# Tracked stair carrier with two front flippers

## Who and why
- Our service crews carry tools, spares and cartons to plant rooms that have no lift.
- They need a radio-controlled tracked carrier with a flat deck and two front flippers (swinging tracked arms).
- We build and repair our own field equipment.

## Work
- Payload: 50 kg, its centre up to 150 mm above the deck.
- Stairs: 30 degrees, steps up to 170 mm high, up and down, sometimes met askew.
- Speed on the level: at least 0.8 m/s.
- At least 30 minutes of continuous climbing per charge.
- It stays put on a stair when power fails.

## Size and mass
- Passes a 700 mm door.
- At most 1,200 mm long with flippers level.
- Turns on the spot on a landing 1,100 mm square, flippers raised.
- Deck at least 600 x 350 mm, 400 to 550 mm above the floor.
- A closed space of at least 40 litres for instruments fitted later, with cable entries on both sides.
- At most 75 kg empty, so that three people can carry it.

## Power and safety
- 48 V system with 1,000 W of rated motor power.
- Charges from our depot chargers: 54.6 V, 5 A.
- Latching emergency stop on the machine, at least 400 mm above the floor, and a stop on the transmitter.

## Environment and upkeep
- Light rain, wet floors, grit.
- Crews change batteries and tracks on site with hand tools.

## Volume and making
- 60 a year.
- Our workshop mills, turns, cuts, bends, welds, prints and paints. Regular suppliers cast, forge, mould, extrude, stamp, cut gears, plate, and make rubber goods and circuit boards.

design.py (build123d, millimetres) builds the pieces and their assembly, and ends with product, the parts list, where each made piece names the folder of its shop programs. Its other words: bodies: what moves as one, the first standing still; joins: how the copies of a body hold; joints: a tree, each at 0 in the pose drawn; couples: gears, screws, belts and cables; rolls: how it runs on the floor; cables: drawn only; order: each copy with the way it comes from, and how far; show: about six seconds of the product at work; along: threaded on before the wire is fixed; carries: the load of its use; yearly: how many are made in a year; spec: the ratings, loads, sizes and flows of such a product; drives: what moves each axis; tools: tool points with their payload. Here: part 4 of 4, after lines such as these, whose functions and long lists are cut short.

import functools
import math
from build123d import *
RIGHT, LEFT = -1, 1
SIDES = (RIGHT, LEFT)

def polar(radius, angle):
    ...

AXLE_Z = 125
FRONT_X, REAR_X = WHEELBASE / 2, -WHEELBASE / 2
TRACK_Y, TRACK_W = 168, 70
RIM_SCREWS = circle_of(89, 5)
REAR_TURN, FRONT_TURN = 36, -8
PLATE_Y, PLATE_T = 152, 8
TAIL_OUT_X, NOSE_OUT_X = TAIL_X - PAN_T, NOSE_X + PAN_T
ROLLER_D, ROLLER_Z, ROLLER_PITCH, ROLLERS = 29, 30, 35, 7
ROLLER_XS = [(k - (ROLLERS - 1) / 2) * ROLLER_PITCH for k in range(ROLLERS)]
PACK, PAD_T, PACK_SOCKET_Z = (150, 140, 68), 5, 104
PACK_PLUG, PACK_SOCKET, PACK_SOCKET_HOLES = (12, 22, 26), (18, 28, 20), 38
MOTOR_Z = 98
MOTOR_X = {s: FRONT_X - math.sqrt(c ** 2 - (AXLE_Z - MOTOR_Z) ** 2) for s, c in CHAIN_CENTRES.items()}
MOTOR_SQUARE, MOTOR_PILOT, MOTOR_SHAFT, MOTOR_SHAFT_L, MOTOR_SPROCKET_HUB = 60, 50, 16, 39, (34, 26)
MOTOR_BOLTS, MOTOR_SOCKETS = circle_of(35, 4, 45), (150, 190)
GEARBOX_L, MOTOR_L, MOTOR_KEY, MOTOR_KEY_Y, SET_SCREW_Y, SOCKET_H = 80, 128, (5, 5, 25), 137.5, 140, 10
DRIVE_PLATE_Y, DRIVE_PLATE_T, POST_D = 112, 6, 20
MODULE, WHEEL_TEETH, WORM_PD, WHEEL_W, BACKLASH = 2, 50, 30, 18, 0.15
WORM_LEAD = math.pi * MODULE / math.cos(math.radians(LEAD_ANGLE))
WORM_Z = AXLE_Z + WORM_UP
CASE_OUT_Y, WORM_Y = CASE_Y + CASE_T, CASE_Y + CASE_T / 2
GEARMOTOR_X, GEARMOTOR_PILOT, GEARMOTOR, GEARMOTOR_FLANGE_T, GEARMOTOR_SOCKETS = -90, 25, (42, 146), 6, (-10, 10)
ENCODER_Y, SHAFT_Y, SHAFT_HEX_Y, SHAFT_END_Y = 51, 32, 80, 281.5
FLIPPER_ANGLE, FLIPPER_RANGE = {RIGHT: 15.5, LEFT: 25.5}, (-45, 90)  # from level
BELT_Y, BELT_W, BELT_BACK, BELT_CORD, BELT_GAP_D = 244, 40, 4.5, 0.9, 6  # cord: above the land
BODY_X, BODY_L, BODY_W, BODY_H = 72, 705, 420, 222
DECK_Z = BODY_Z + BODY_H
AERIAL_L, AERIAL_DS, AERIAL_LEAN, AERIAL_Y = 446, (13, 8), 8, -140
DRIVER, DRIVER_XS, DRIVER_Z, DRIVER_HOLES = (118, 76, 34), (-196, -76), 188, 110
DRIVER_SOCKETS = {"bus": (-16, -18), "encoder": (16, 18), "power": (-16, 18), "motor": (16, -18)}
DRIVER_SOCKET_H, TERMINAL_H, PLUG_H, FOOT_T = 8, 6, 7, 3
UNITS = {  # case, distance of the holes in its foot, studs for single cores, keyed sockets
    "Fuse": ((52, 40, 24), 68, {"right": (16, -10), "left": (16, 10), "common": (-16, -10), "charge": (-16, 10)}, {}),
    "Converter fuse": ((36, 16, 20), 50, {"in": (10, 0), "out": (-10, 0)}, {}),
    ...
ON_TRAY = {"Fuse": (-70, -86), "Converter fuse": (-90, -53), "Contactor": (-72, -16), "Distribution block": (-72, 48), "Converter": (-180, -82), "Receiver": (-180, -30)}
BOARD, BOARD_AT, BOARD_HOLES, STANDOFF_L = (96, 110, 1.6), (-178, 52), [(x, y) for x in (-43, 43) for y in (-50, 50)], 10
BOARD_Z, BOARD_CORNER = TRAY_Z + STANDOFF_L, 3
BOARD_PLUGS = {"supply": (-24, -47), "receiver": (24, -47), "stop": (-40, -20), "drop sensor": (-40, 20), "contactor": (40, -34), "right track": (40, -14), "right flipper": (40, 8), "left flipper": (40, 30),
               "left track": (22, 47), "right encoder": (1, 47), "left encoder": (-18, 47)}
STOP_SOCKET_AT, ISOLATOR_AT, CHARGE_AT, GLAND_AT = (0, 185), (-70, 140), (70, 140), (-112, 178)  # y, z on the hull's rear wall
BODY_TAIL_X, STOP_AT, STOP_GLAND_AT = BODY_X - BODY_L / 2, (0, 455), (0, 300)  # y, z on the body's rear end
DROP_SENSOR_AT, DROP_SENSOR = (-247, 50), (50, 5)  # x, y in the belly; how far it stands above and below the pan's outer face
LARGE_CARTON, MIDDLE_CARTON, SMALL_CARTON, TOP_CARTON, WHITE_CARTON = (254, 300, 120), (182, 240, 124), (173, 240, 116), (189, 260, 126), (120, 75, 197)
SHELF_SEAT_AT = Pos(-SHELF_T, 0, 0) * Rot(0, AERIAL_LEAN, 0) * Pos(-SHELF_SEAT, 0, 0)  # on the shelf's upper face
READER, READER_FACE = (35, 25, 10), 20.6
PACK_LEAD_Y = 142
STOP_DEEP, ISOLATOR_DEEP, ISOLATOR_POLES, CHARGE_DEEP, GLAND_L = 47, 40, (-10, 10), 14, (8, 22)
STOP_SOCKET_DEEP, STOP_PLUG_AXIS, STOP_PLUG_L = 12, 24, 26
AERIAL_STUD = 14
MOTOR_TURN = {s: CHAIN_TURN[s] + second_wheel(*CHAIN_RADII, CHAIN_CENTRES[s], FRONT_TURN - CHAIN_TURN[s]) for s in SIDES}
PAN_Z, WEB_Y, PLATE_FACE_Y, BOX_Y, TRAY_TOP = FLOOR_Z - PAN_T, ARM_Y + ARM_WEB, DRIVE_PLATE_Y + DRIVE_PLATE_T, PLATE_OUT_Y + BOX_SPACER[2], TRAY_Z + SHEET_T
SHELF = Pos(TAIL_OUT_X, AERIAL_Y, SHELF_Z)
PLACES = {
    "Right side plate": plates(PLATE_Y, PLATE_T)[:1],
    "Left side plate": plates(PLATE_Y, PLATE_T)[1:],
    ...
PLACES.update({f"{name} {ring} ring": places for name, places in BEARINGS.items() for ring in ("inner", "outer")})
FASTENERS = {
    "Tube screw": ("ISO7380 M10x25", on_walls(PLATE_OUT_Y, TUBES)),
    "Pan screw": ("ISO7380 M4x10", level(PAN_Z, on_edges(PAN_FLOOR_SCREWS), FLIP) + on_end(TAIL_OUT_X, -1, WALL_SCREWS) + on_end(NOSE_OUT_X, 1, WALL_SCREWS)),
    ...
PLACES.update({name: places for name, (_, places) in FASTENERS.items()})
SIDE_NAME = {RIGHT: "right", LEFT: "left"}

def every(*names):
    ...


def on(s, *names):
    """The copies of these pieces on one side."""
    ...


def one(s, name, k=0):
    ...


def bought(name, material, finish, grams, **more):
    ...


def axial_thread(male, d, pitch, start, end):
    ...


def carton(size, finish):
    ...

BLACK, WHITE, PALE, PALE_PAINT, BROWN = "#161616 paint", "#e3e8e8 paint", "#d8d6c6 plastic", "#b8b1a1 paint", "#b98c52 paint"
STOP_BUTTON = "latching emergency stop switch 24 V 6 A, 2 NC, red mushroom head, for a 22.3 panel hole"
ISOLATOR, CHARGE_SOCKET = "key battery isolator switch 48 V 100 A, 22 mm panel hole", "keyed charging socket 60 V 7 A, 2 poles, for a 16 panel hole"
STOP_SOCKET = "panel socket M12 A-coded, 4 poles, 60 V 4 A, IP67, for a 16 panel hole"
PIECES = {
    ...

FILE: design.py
    "Stop button body": bought(STOP_BUTTON, "PA6", "yellow plastic", 14, threads=axial_thread(True, 22, 1.5, -18, -0.5)),
    "Stop button head": bought(STOP_BUTTON, "PA6", "red plastic", 14),
    "Stop button nut": bought(STOP_BUTTON, "PA6", "grey plastic", 4, threads=axial_thread(False, 22, 1.5, 0, 6)),
    "Stop button contacts": bought(STOP_BUTTON, "PA6", "grey plastic", 28, threads=axial_thread(False, 22, 1.5, -12, -18)),
    "Stop gland": {"bought": "GLAND M12"},
    "Stop socket": bought(STOP_SOCKET, "zinc", "chrome", 14, threads=axial_thread(True, 16, 1.5, -10, 0) + axial_thread(True, 12, 1, 3, 13)),
    "Stop socket nut": bought(STOP_SOCKET, "zinc", "chrome", 2, threads=axial_thread(False, 16, 1.5, 0, 3)),
    "Stop plug": bought("angled cable plug M12 A-coded, 4 poles, 60 V 4 A, IP67", "PA6", "black plastic", 16, threads=axial_thread(False, 12, 1, 5, 13)),
    "Isolator": bought(ISOLATOR, "PA6", "black plastic", 80, threads=axial_thread(True, 22, 1.5, 0, 14)),
    "Isolator key": bought(ISOLATOR, "PA6", "red plastic", 8),
    "Isolator nut": bought(ISOLATOR, "PA6", "black plastic", 4, threads=axial_thread(False, 22, 1.5, 0, 6)),
    "Charge socket": bought(CHARGE_SOCKET, "zinc", "chrome", 12, threads=axial_thread(True, 16, 1, -10, 0)),
    "Charge socket nut": bought(CHARGE_SOCKET, "zinc", "chrome", 2, threads=axial_thread(False, 16, 1, 0, 3)),
    "Gland": {"bought": "GLAND M12"},
    "Drop sensor": bought("ultrasonic proximity switch M12 x 1, 55 long, 24 V, 20 to 150 mm, set to 120, with lead", "brass", "chrome", 35, threads=axial_thread(True, 12, 1, 0, -DROP_SENSOR[0])),
    "Aerial": bought("whip aerial 2.4 GHz, 446 long, M12 x 1 stud", "glass fibre", "black plastic", 70, threads=axial_thread(True, 12, 1, 0, -AERIAL_STUD)),
    "Port grommet": bought("blind rubber grommet for a 16 hole, sheet 1.5", "rubber", "black rubber", 1),
    "Large carton": carton(LARGE_CARTON, BROWN),
    "Middle carton": carton(MIDDLE_CARTON, BROWN),
    "Small carton": carton(SMALL_CARTON, BROWN),
    "Top carton": carton(TOP_CARTON, BROWN),
    "White carton": carton(WHITE_CARTON, WHITE),
    **{name: {"bought": size} for name, (size, _) in FASTENERS.items()}}
for name in ("Centre screw", "Rim screw", "Shaft screw", "Arm screw", "Tip washer", "Flange screw", "Box screw", "Bracket screw", "Bracket bolt", "Base screw"):
    PIECES[name]["finish"] = "blackened steel"


def bushes(s, k):
    """Those in the rear (0) or front (1) rim."""
    return on(s, "Rim bush")[k * len(RIM_SCREWS):(k + 1) * len(RIM_SCREWS)]


def moving(s):
    """The bodies of one side, each with its hinge: what it sits on, a point of its axis, the axis, and its copies."""
    tip = PLACES["Tip axle"][SIDES.index(s)].position
    side, y, forward, up = SIDE_NAME[s], s * (TRACK_Y + TRACK_W / 2), (0, 1, 0), (0, -1, 0)
    return {
        f"{side} track": ("frame", (FRONT_X, y, AXLE_Z), forward, [one(s, "Wheel rim", 1), *bushes(s, 1)] + on(
            s, "Hollow axle", "Inner axle bush", "Outer axle bush", "Front bearing inner ring", "Front spacer", "Support ring", "Axle key", "Axle sprocket", "Axle tab washer", "Axle locknut", "Front disc", "Axle screw",
            "Root pulley", "Pulley bush", "Pulley screw", "Root flange", "Flange insert", "Flange screw")),
        f"{side} flipper": ("frame", (FRONT_X, y, AXLE_Z), up, [one(s, "End washer", 1)] + on(
            s, "Flipper shaft", "Clutch hub", "Case bearing inner ring", "Worm wheel", "Clutch cone", "Disc spring", "Clutch tab washer", "Clutch locknut", "Shaft circlip", "Encoder ring", "Ring set screw", "Flipper hub",
            "Hub seal", "Shaft screw", "Flipper arm", "Arm screw", "Tip axle", "Tip washer", "Tip screw", "Tip bearing inner ring", "Tip spacer", "Tip axle circlip", "Flipper belt")),
        f"{side} rear wheel": ("frame", (REAR_X, y, AXLE_Z), forward, [one(s, "Wheel rim"), *bushes(s, 0)] + on(s, "Rear hub", "Rear bearing outer ring", "Rear disc", "Hub screw", "Rim screw")),
        f"{side} motor shaft": ("frame", (MOTOR_X[s], s * DRIVE_PLATE_Y, MOTOR_Z), forward, on(s, "Track gearbox shaft", "Motor key", "Motor sprocket", "Sprocket set screw")),
        f"{side} worm": ("frame", (FRONT_X, s * WORM_Y, WORM_Z), (1, 0, 0), on(s, "Worm", "Worm bearing inner ring", "Coupling", "Coupling key", "Flipper gearmotor shaft")),
        f"{side} tip": (f"{side} flipper", (tip.X, s * (BELT_Y + BELT_W / 2), tip.Z), forward, on(s, "Tip pulley", "Tip bearing outer ring", "Tip pulley circlip")),
        **{f"{side} roller {k + 1}": ("frame", (x, y, ROLLER_Z), forward, [one(s, "Roller", k), one(s, "Roller cap", k), *on(s, "Roller bearing outer ring")[2 * k:2 * k + 2]]) for k, x in enumerate(ROLLER_XS)}}


MOVING = {**moving(RIGHT), **moving(LEFT)}
RANGES = {f"{SIDE_NAME[s]} flipper": {"range": [a - FLIPPER_ANGLE[s] for a in FLIPPER_RANGE]} for s in SIDES}


def fitted(kind, name, host):
    """Joins the copies of a piece to those of its host, in even shares."""
    hosts = every(host)
    return [[copy, hosts[k * len(hosts) // len(every(name))], kind] for k, copy in enumerate(every(name))]


JOINS = [
    # Bought bushes, seals, inserts and clinch parts are sold with their interference and drawn at the size of their holes
    *[join for name, host in (
        ("Lid nut", "Belly pan"), ("Wall nut", "Belly pan"), ("Shelf nut", "Belly pan"), ("Chopper stud", "Belly pan"), ("Tray stud", "Tray"), ("Standoff", "Tray"), ("Shell nut", "Body shell"), ("Base nut", "Body base"),
        ("Inner axle bush", "Hollow axle"), ("Outer axle bush", "Hollow axle"), ("Housing seal", "Bearing housing"), ("Hub seal", "Flipper hub"), ("Rim bush", "Wheel rim"), ("Pulley bush", "Root pulley"),
        ("Flange insert", "Root pulley"), ("Roller cap", "Roller"), ("Roller bearing outer ring", "Roller"), ("Rear bearing outer ring", "Rear hub"), ("Front bearing inner ring", "Hollow axle"),
        ("Tip bearing outer ring", "Tip pulley"), ("Case bearing inner ring", "Clutch hub"), ("Worm bearing inner ring", "Worm")) for join in fitted("press", name, host)],
    *[join for name, host in (("Housing circlip", "Bearing housing"), ("Shaft circlip", "Flipper shaft"), ("Tip pulley circlip", "Tip pulley"), ("Tip axle circlip", "Tip axle")) for join in fitted("snap", name, host)],
    *[join for name, host in (("Body end", "Body shell"), ("Body rear end", "Body shell"), ("Deck stiffener", "Body shell"), ("Box end", "Side box")) for join in fitted("weld", name, host)],
    *fitted("glue", "Battery pad", "Side box"), *fitted("snap", "Port grommet", "Body shell"),
    # The base lies on the rails, which take its load, but it isn't loose: the brackets hold it down
    *[[upper, lower, "rests"] for upper, lower in (
        ("Body base-1", "Body rail-1"), ("Body base-1", "Body rail-2"),
        ("Middle carton-1", "Body shell-1"), ("Large carton-1", "Body shell-1"), ("Large carton-2", "Body shell-1"), ("Small carton-1", "Middle carton-1"), ("Large carton-3", "Large carton-1"),
        ("Large carton-4", "Large carton-2"), ("White carton-1", "Small carton-1"), ("Top carton-1", "Large carton-3"), ("White carton-2", "Large carton-4"))]]

ABOVE, BELOW, AHEAD, BEHIND = (0, 0, 1), (0, 0, -1), (1, 0, 0), (-1, 0, 0)


def put(way, travel, *lots):
    """One step for each lot of copies, all from the same way."""
    return [{"put": [lot] if isinstance(lot, str) else lot, "from": [round(v, 4) for v in way], "travel": travel} for lot in lots]


def group(name, first, steps):
    return [{"group": name, "steps": [{"put": [first]}] + steps}]


def bearing(s, name, k):
    return [one(s, f"{name} inner ring", k), one(s, f"{name} outer ring", k)]


def radial(turn):
    x, z = polar(1, turn)
    return x, 0, z


def gear_group(s):
    """The flipper's gear is built, set and greased on the bench. The worm is screwed in through the wheel's teeth."""
    out, inward, pick = (0, s, 0), (0, -s, 0), functools.partial(on, s)
    return [
        *group(f"clutch {s}", one(s, "Clutch hub"), [
            *put(inward, 45, pick("Worm wheel"), pick("Clutch cone"), pick("Disc spring"), pick("Clutch tab washer"), pick("Clutch locknut"), bearing(s, "Case bearing", 0)), *put(out, 15, bearing(s, "Case bearing", 1))]),
        # Each gearmotor comes whole; here its parts are put together
        *group(f"gearmotor {s}", one(s, "Flipper gearmotor"), put(AHEAD, 40, pick("Flipper gearmotor shaft")) + put(BELOW, 10, one(s, "Coupling key", 1))),
        *group(f"worm {s}", one(s, "Worm"), put(BEHIND, 40, bearing(s, "Worm bearing", 0)) + put(BELOW, 10, one(s, "Coupling key")) + put(BEHIND, 25, pick("Coupling"))),
        *group(f"gear {s}", one(s, "Gear case"), [
            *put(inward, 55, f"@clutch {s}"), *put(inward, 20, pick("Gear cover"), pick("Cover screw")), {**put(BEHIND, 100, f"@worm {s}")[0], "lead": round(WORM_LEAD, 4), "at": [FRONT_X, s * WORM_Y, round(WORM_Z, 4)]},
            *put(AHEAD, 25, bearing(s, "Worm bearing", 1), pick("Worm shim"), pick("Worm cap"), pick("Cap screw")), *put(BEHIND, 60, pick("Motor adaptor"), f"@gearmotor {s}", pick("Gearmotor screw"))])]


def motor_group(s):
    """The track motor and its sprocket on their plate."""
    out, inward, pick = (0, s, 0), (0, -s, 0), functools.partial(on, s)
    return [
        *group(f"track motor {s}", one(s, "Track gearbox"), put(inward, 20, pick("Track motor")) + put(out, 40, pick("Track gearbox shaft"))),
        *group(f"drive {s}", {RIGHT: "Drive plate-1", LEFT: "Left drive plate-1"}[s], [
            *put(inward, 45, f"@track motor {s}"), *put(out, 20, pick("Motor bolt")), *put(radial(MOTOR_TURN[s]), 10, pick("Motor key")), *put(out, 35, pick("Motor sprocket")), *put(radial(MOTOR_TURN[s]), 15, pick("Sprocket set screw"))])]


def side_group(s):
    """Front axle, drives and drivers on their side plate, which lies flat. The tab washers are drawn bent, as they are once their nuts are tight"""
    out, inward, pick, side = (0, s, 0), (0, -s, 0), functools.partial(on, s), SIDE_NAME[s].title()
    return [
        *group(f"axle {s}", one(s, "Hollow axle"), put(out, 35, pick("Outer axle bush")) + put(inward, 30, pick("Inner axle bush"))),
        *group(f"housing {s}", one(s, "Bearing housing"), [
            *put(out, 15, pick("Housing seal")), *put(out, 110, f"@axle {s}"), *put(inward, 100, bearing(s, "Front bearing", 1), pick("Front spacer", "Housing spacer"), bearing(s, "Front bearing", 0), pick("Housing circlip"), pick("Support ring"))]),
        *gear_group(s), *motor_group(s),
        *group(f"side {s}", f"{side} side plate-1", [
            *put(inward, 45, pick("Pack socket", "Jack block"), pick("Socket screw", "Jack block screw")), *put(out, 55, f"@housing {s}", pick("Housing screw")), *put(radial(FRONT_TURN), 8, pick("Axle key")),
            *put(inward, 45, pick("Axle sprocket"), pick("Axle tab washer"), pick("Axle locknut"), pick("Drive post", "Case post"), pick("Chain shoe"), f"@drive {s}"), *put(inward, 55, pick("Post washer"), pick("Post screw")),
            {"put": [f"{side} chain-1"], "in_place": "threaded"}, *put(ABOVE, 60, pick("Jack screw"), pick("Jack nut")), *put(inward, 20, f"@gear {s}"), *put(out, 70, pick("Case screw")), *put(out, 230, pick("Flipper shaft")),
            *put(inward, 30, pick("Shaft circlip"), pick("Encoder ring")), *put(radial(FLIPPER_ANGLE[s]), 15, pick("Ring set screw")),
            *put(inward, 30, pick("Reader spacer"), pick("Encoder reader", "Track driver", "Flipper driver"), pick("Reader screw", "Driver screw"))])]


def roller_group(s, k):
    """The cap keeps the screw in its roller."""
    out, inward, pick = (0, s, 0), (0, -s, 0), lambda name: one(s, name, k)
    return group(f"roller {s} {k}", pick("Roller"), [
        *put(inward, 10, bearing(s, "Roller bearing", 2 * k)), *put(out, 20, bearing(s, "Roller bearing", 2 * k + 1)), *put(out, 100, pick("Shoulder screw"), pick("Roller cap")), *put(inward, 25, pick("Roller shim"))])


def running_gear(s):
    """Rollers, battery, wheels, track and flipper of one side."""
    out, inward, pick = (0, s, 0), (0, -s, 0), functools.partial(on, s)
    return [
        *put(BELOW, 40, pick("Roller bar"), pick("Bar screw", "Bar flange screw")), *[step for k in range(ROLLERS) for step in roller_group(s, k) + put(out, 30, f"@roller {s} {k}")],
        *put(out, 85, pick("Track guide", "Battery cradle"), pick("Guide screw", "Cradle screw"), pick("Battery"), pick("Box seal"), pick("Box spacer")),
        *group(f"welded box {s}", one(s, "Side box"), put(inward, 80, pick("Box end"))), *group(f"box {s}", f"@welded box {s}", put(inward, 80, pick("Battery pad"))),
        *put(out, 80, f"@box {s}", pick("Box screw")),
        *[step for k in (0, 1) for step in group(f"rim {s} {k}", one(s, "Wheel rim", k), put(inward, 70, bushes(s, k)))],
        *group(f"rear wheel {s}", one(s, "Rear hub"), [
            *put(out, 65, bearing(s, "Rear bearing", 0), pick("Rear spacer"), bearing(s, "Rear bearing", 1), pick("Rear disc")), *put(inward, 70, pick("Hub screw"), f"@rim {s} 0"), *put(out, 25, pick("Rim screw"))]),
        {"put": pick("Slider"), "path": [[0, -s * 60, 0], [20, 0, 0], [0, 0, 160]]}, *put(BEHIND, 85, pick("Tension washer"), pick("Tension screw")),
        *put(out, 110, pick("Rear axle"), f"@rear wheel {s}", one(s, "End washer"), pick("Centre screw"), f"@rim {s} 1", pick("Front disc"), pick("Axle screw")),
        *group(f"pulley {s}", one(s, "Root pulley"), put(out, 50, pick("Pulley bush", "Flange insert"))),
        {"put": pick("Track"), "in_place": "wound"},  # it is endless, and is worked on from the side with the rear wheel slid forward
        *put(out, 70, f"@pulley {s}", pick("Pulley screw")), *group(f"hub {s}", one(s, "Flipper hub"), put(inward, 15, pick("Hub seal"))), *put(out, 50, f"@hub {s}", one(s, "End washer", 1), pick("Shaft screw")),
        *group(f"tip {s}", one(s, "Tip pulley"), [
            *put(inward, 45, bearing(s, "Tip bearing", 1), pick("Tip spacer"), bearing(s, "Tip bearing", 0), pick("Tip pulley circlip")), *put(out, 50, pick("Tip axle")), *put(inward, 15, pick("Tip axle circlip"))]),
        *put(out, 50, pick("Root flange"), pick("Flange screw")), *group(f"arm {s}", one(s, "Flipper arm"), put(inward, 20, f"@tip {s}") + put(out, 25, pick("Tip washer"), pick("Tip screw"))), *put(out, 60, f"@arm {s}", pick("Arm screw")),
        {"put": pick("Flipper belt"), "in_place": "wound"}]  # it is endless: it is laid round both pulleys before the tip axle is drawn out and screwed to the arm


AERIAL_WAY = radial(90 - AERIAL_LEAN)
ORDER = [
    {"put": every("Belly pan")}, *put(BELOW, 15, every("Lid nut")), *put(AHEAD, 15, every("Shelf nut", "Chopper stud") + every("Wall nut")[:4]), *put(BEHIND, 15, every("Wall nut")[4:], every("Brake chopper"), every("Chopper nut")),
    *put(ABOVE, 200, every("Floor rib")), *put(BELOW, 15, every("Rib screw")),
    *put(BELOW, 65, every("Drop sensor")), *put(ABOVE, 65, every("Sensor nut")),
    *group("tray", "Tray-1", put(BELOW, 15, every("Tray stud", "Standoff")) + put(ABOVE, 20, every("Control board", *ON_TRAY), every("Board screw", "Stud nut"))), *put(ABOVE, 200, "@tray", every("Tray screw")),
    *put(AHEAD, 25, every("Isolator")), *put(BEHIND, 35, every("Stop socket", "Isolator nut", "Charge socket", "Gland")),
    {**put(BEHIND, 35, every("Isolator key"))[0], "turn": {"at": [TAIL_OUT_X, *ISOLATOR_AT], "axis": [1, 0, 0], "angle": 90}},
    *put(AHEAD, 25, every("Stop socket nut", "Charge socket nut") + ["Gland nut-1"]),
    *side_group(RIGHT), *put((0, -1, 0), 280, f"@side {RIGHT}"), *put((0, 1, 0), 320, every("Cross tube")), *side_group(LEFT), *put((0, 1, 0), 280, f"@side {LEFT}"),
    *[step for s in SIDES for step in put((0, s, 0), 30, on(s, "Tube screw"))],
    *put(BELOW, 15, every("Pan screw")[:-12]), *put(BEHIND, 15, every("Pan screw")[-12:-6]), *put(AHEAD, 15, every("Pan screw")[-6:]),
    *running_gear(RIGHT), *running_gear(LEFT),
    *put(BEHIND, 20, every("Aerial bracket"), every("Shelf screw")), *put(ABOVE, 30, every("Lid gasket"), every("Lid"), every("Lid screw", "Body rail"), every("Rail screw")),
    *group("base", "Body base-1", put(ABOVE, 10, every("Base nut"))),
    *group("welded body", "Body shell-1", [
        *put(BEHIND, 560, *every("Deck stiffener")[::-1]), *put(ABOVE, 10, every("Shell nut")), *put(BEHIND, 45, every("Body rear end")), *put(AHEAD, 45, every("Body end"))]),
    *group("body", "@welded body", [
        *put(BEHIND, 35, every("Stop button body", "Stop gland"), every("Stop button head")), *put(AHEAD, 25, ["Stop button nut-1", "Gland nut-2"], every("Stop button contacts")),
        *[step for s in SIDES for step in put((0, s, 0), 10, on(s, "Port grommet"))], *put(BELOW, 20, every("Body seal"), every("Body spacer"), "@base", every("Base screw", "Body bracket"), every("Bracket bolt"))]),
    *put(ABOVE, 80, "@body"), *put(BEHIND, 20, every("Bracket screw")[:2] + every("Eye bolt")[:2] + every("Stop plug")), *put(AHEAD, 20, every("Bracket screw")[2:] + every("Eye bolt")[2:]),
    *put(AERIAL_WAY, 20, every("Aerial")), *put([-v for v in AERIAL_WAY], 15, every("Aerial nut")),
    *put(ABOVE, 130, every("Middle carton") + every("Large carton")[:2], every("Small carton") + every("Large carton")[2:], every("Top carton", "White carton"))]


def terminal(unit, name, aside=0):
    """Aside moves one of two lugs that share a stud."""
    size, _, studs, sockets = UNITS[unit]
    x, y = {**studs, **sockets}[name]
    place = PLACES[unit][0] * Pos(x, y + aside, size[2] + TERMINAL_H)
    return tuple(place.position), tuple(place.z_axis.direction)


def plug(name):
    x, y = BOARD_PLUGS[name]
    return (BOARD_AT[0] + x, BOARD_AT[1] + y, BOARD_Z + BOARD[2] + PLUG_H), ABOVE


def driver(s, k, socket):
    x, z = DRIVER_SOCKETS[socket]
    return (DRIVER_XS[k] + s * x, s * (PLATE_Y - DRIVER[2] - DRIVER_SOCKET_H), DRIVER_Z + z), (0, -s, 0)


def track_motor(s, k):
    return (MOTOR_X[s], s * (DRIVE_PLATE_Y - MOTOR_SOCKETS[k]), MOTOR_Z + MOTOR_SQUARE / 2 + SOCKET_H), ABOVE


def flipper_motor(s, k):
    return (FRONT_X + GEARMOTOR_X - GEARMOTOR[1] - TERMINAL_H, s * WORM_Y, WORM_Z + GEARMOTOR_SOCKETS[k]), BEHIND


def reader(s):
    return (FRONT_X - READER[0] / 2, s * (ENCODER_Y - READER[2] / 2), AXLE_Z + READER_FACE + 7), BEHIND


def pole(s, plus):
    return (-PACK_SOCKET[0] / 2, s * PACK_LEAD_Y, PACK_SOCKET_Z + (5 if plus else -5)), BEHIND


def behind_wall(at, deep, rise=0, x=TAIL_OUT_X):
    return (x + deep, at[0], at[1] + rise), AHEAD


fuse, converter_fuse, contactor, block, converter, receiver, chopper = (functools.partial(terminal, unit) for unit in UNITS)
STOP_PLUG_TAIL = (TAIL_OUT_X - STOP_PLUG_AXIS, STOP_SOCKET_AT[0], STOP_SOCKET_AT[1] + STOP_PLUG_L), ABOVE
STOP_GLAND_TAIL = behind_wall(STOP_GLAND_AT, GLAND_L[0], x=BODY_TAIL_X)
AERIAL_FOOT = tuple((SHELF * SHELF_SEAT_AT * Pos(0, 0, -AERIAL_STUD)).position), [-v for v in AERIAL_WAY]


def cable(d, colour, start, end, first, last, *corners):
    """Leaves each terminal straight, for the lengths first and last, and rounds every corner with four diameters."""
    (a, a_way), (b, b_way) = [(Vector(p), Vector(*way)) for p, way in (start, end)]
    points = [a, a + a_way * first, *map(Vector, corners), b + b_way * last, b]
    through = [(a, a_way)]
    for before, corner, after in zip(points, points[1:], points[2:]):
        way_in, way_out = (corner - before).normalized(), (after - corner).normalized()
        reach = 4 * d * math.tan(math.radians(way_in.get_angle(way_out)) / 2)
        if reach > 0.5:
            through += [(corner - way_in * reach, way_in), (corner + way_out * reach, way_out)]
    return {"d": d, "finish": f"{colour} rubber", "through": [["frame", [round(v, 2) for v in p], [round(v, 4) for v in way]] for p, way in through + [(b, -b_way)]]}


# 48 V, 21 A rated, 66 A peak: both packs side by side, each through its socket and its own 40 A fuse > isolator > contactor > fused distribution block; 6 mm2 single cores.
#   Each track driver (25 A peak) has a 25 A fuse and a lead of 2 x 2.5 mm2, each flipper driver (8 A peak) 7.5 A and 2 x 1 mm2; each has a motor lead with three phases and
#   the brake pair, and an encoder lead. The chopper (15 A, 2 x 1.5 mm2) takes the 95 W of a loaded descent at 0.17 m/s when the packs are full.
#   The charging socket (54.6 V, 5 A) lies across both packs behind a 7.5 A fuse of its own.
# 24 V, 5 A: converter, fed behind the isolator through a 5 A fuse > control board > stop button. One of its contacts feeds the contactor's coil and precharge relay (0.3 A),
#   the other the four brakes (1.3 A in all) and the drivers' enable, so either stops the carrier. The board reads both and the contactor's auxiliary contact, and won't start
#   if they disagree; it also stops on the transmitter's stop button or a lost signal. Each driver's bus lead carries RS-485, enable and the brake supply.
# 5 V, 0.5 A: control board > processor, inclinometer, receiver and both flipper encoders. The aerial's coaxial lead passes the gland.
# The control board also feeds the drop sensor from 24 V. It stops the tracks in reverse, and only there, when the sensor sees no floor or its lead is broken, unless the nose is over 4 degrees down.
# The leads are tied into looms, and the ties aren't drawn
CABLES = [
    cable(6, "red", pole(RIGHT, True), fuse("right"), 16, 39),
    cable(6, "black", pole(RIGHT, False), block("right minus"), 26, 23, (-32, 12, 126)),
    cable(6, "red", pole(LEFT, True), fuse("left"), 29, 24, (-29, 81, 140)),
    cable(6, "black", pole(LEFT, False), block("left minus"), 23, 43),
    cable(6, "red", fuse("common"), behind_wall(ISOLATOR_AT, ISOLATOR_DEEP, ISOLATOR_POLES[0]), 24, 5),
    cable(6, "red", behind_wall(ISOLATOR_AT, ISOLATOR_DEEP, ISOLATOR_POLES[1]), contactor("in", 3), 5, 28),
    cable(6, "red", contactor("out"), block("plus"), 74, 23),
    cable(6, "red", contactor("in", -3.5), converter_fuse("in"), 7, 15, (-81, -44, 173), (-52, -100, 139)),
    cable(7, "dark grey", block("chopper"), chopper("bus"), 39, 10),
    cable(8, "dark grey", block("right track"), driver(RIGHT, 0, "power"), 37, 15),
    cable(6, "dark grey", block("right flipper"), driver(RIGHT, 1, "power"), 27, 9),
    cable(7, "orange", driver(RIGHT, 0, "motor"), track_motor(RIGHT, 0), 23, 43),
    cable(4.5, "green", driver(RIGHT, 0, "encoder"), track_motor(RIGHT, 1), 20, 17),
    cable(5, "orange", driver(RIGHT, 1, "motor"), flipper_motor(RIGHT, 0), 21, 8),
    cable(4.5, "green", driver(RIGHT, 1, "encoder"), flipper_motor(RIGHT, 1), 26, 3),
    cable(4.5, "grey", plug("right track"), driver(RIGHT, 0, "bus"), 13, 8),
    cable(4.5, "grey", plug("right flipper"), driver(RIGHT, 1, "bus"), 14, 7),
    cable(4.5, "green", plug("right encoder"), reader(RIGHT), 14, 4, (-38, 6, 158)),
    cable(8, "dark grey", block("left track"), driver(LEFT, 0, "power"), 19, 32),
    cable(6, "dark grey", block("left flipper"), driver(LEFT, 1, "power"), 12, 21),
    cable(7, "orange", driver(LEFT, 0, "motor"), track_motor(LEFT, 0), 39, 30),
    cable(4.5, "green", driver(LEFT, 0, "encoder"), track_motor(LEFT, 1), 10, 15, (-39, -18, 185)),
    cable(5, "orange", driver(LEFT, 1, "motor"), flipper_motor(LEFT, 0), 21, 4),
    cable(4.5, "green", driver(LEFT, 1, "encoder"), flipper_motor(LEFT, 1), 18, 3),
    cable(4.5, "grey", plug("left track"), driver(LEFT, 0, "bus"), 9, 22),
    cable(4.5, "grey", plug("left flipper"), driver(LEFT, 1, "bus"), 7, 18),
    cable(4.5, "green", plug("left encoder"), reader(LEFT), 14, 2, (-87, 54, 141)),
    cable(3, "red", converter_fuse("out"), converter("plus"), 12, 16),
    cable(3, "black", block("converter minus"), converter("minus"), 14, 14),
    cable(4, "grey", converter("24 V"), plug("supply"), 24, 13),
    cable(5, "yellow", plug("stop"), behind_wall(STOP_SOCKET_AT, STOP_SOCKET_DEEP), 8, 14),
    cable(4, "grey", plug("drop sensor"), ((*DROP_SENSOR_AT, PAN_Z + DROP_SENSOR[0]), ABOVE), 33, 18),
    cable(4.5, "grey", plug("contactor"), contactor("control"), 8, 70),
    cable(4, "grey", plug("receiver"), receiver("data"), 12, 26),
    cable(3, "red", behind_wall(CHARGE_AT, CHARGE_DEEP, 4), fuse("charge"), 12, 13),
    cable(3, "black", behind_wall(CHARGE_AT, CHARGE_DEEP, -4), block("charge minus"), 3, 12),
    cable(3, "black", receiver("aerial"), behind_wall(GLAND_AT, GLAND_L[0]), 8, 8),
    cable(3, "black", (behind_wall(GLAND_AT, GLAND_L[0])[0], BEHIND), AERIAL_FOOT, 43, 5),
    cable(5, "yellow", STOP_PLUG_TAIL, (STOP_GLAND_TAIL[0], BEHIND), 76.5, 39),
    cable(5, "yellow", STOP_GLAND_TAIL, behind_wall(STOP_AT, STOP_DEEP, x=BODY_TAIL_X), 20, 30)]

product = {
    "name": "Tracked cargo carrier with two front flippers",
    "yearly": 60,
    "pieces": PIECES,
    "bodies": {"frame": ["Belly pan-1"], **{name: body[3] for name, body in MOVING.items()}, "stop button": ["Stop button head-1"], "isolator": ["Isolator key-1"]},
    "joins": JOINS,
    # The rear axles' slide, the chain shoes, the tip axles' slots and the clutches are settings, drawn as set
    "joints": [
        *[{"name": name, "type": "hinge", "on": base, "moves": name, "at": list(at), "axis": list(axis), **RANGES.get(name, {})} for name, (base, at, axis, _) in MOVING.items()],
        {"name": "stop button", "type": "slide", "on": "frame", "moves": "stop button", "at": [BODY_TAIL_X, *STOP_AT], "axis": [1, 0, 0], "range": [0, 5]},
        {"name": "isolator", "type": "hinge", "on": "frame", "moves": "isolator", "at": [TAIL_OUT_X, *ISOLATOR_AT], "axis": [1, 0, 0], "range": [0, 90]}],
    # The tip pulleys also turn when a flipper swings, and the track turns the rollers that it touches
    "couples": [couple for s, side in SIDE_NAME.items() for couple in (
        {"follows": f"{side} motor shaft", "drive": f"{side} track", "between": on(s, "Motor sprocket", "Axle sprocket"), "belt": f"{side.title()} chain-1"},
        {"follows": f"{side} rear wheel", "drive": f"{side} track", "between": on(s, "Wheel rim"), "belt": one(s, "Track")},
        {"follows": f"{side} tip", "drive": f"{side} track", "between": on(s, "Tip pulley", "Root pulley"), "belt": one(s, "Flipper belt")},
        {"follows": f"{side} worm", "drive": f"{side} flipper", "ratio": WHEEL_TEETH, "between": on(s, "Worm", "Worm wheel")})],
    # Track: 1.27 N m x 20 x 2 at 85 % gives 43 N m; 38 climb 30 degrees with the full load.
    # Flipper: 0.32 N m x 20 x 50 at 34 % gives 109 N m; 82 lift the nose with the full load, 137 back it onto a stair, and the clutch is set to slip at the peak.
    # Loaded, it climbs stairs in reverse, with the flippers downhill: flippers first, it would tip back on a step over 73. The inclinometer stops it at 25 degrees nose up.
    # The control board holds it to 0.17 m/s on descents over 4 degrees, for the brake resistor, and to 0.4 m/s in reverse on the level, for the drop sensor.
    "drives": [drive for s, side in SIDE_NAME.items() for drive in (
        {"joint": f"{side} track", "by": on(s, "Track gearbox", "Track gearbox shaft"), "rated": 40, "peak": 80, "speed": 450, "brake": True},
        {"joint": f"{side} flipper", "by": on(s, "Flipper gearmotor", "Flipper gearmotor shaft"), "rated": 100, "peak": 190, "speed": 18, "brake": True})],
    # It runs on its tracks, inside which these rims roll, and steers by their difference in speed
    "rolls": {"along": [1, 0, 0], "wheels": [[f"{side} track", one(s, "Wheel rim", 1)] for s, side in SIDE_NAME.items()]},
    "tools": [{"on": "Body shell-1", "at": [BODY_X, 0, DECK_Z], "payload_kg": 50}],
    "carries": [{"on": ["Body shell-1"], "newtons": 490}],
    "cables": CABLES,
    "order": ORDER,
    "show": [
        {"move": {"roll": 400}, "seconds": 1.5},
        {"move": {f"{side} flipper": 75 - FLIPPER_ANGLE[s] for s, side in SIDE_NAME.items()}, "seconds": 1.5},
        {"move": {"roll": 700, **{f"{side} flipper": -8 - FLIPPER_ANGLE[s] for s, side in SIDE_NAME.items()}}, "seconds": 2},
        {"move": {"roll": 0, "right flipper": 0, "left flipper": 0}, "seconds": 2}],
    "spec": {"grams": 56000, "volts": 48, "watts": 1000}}
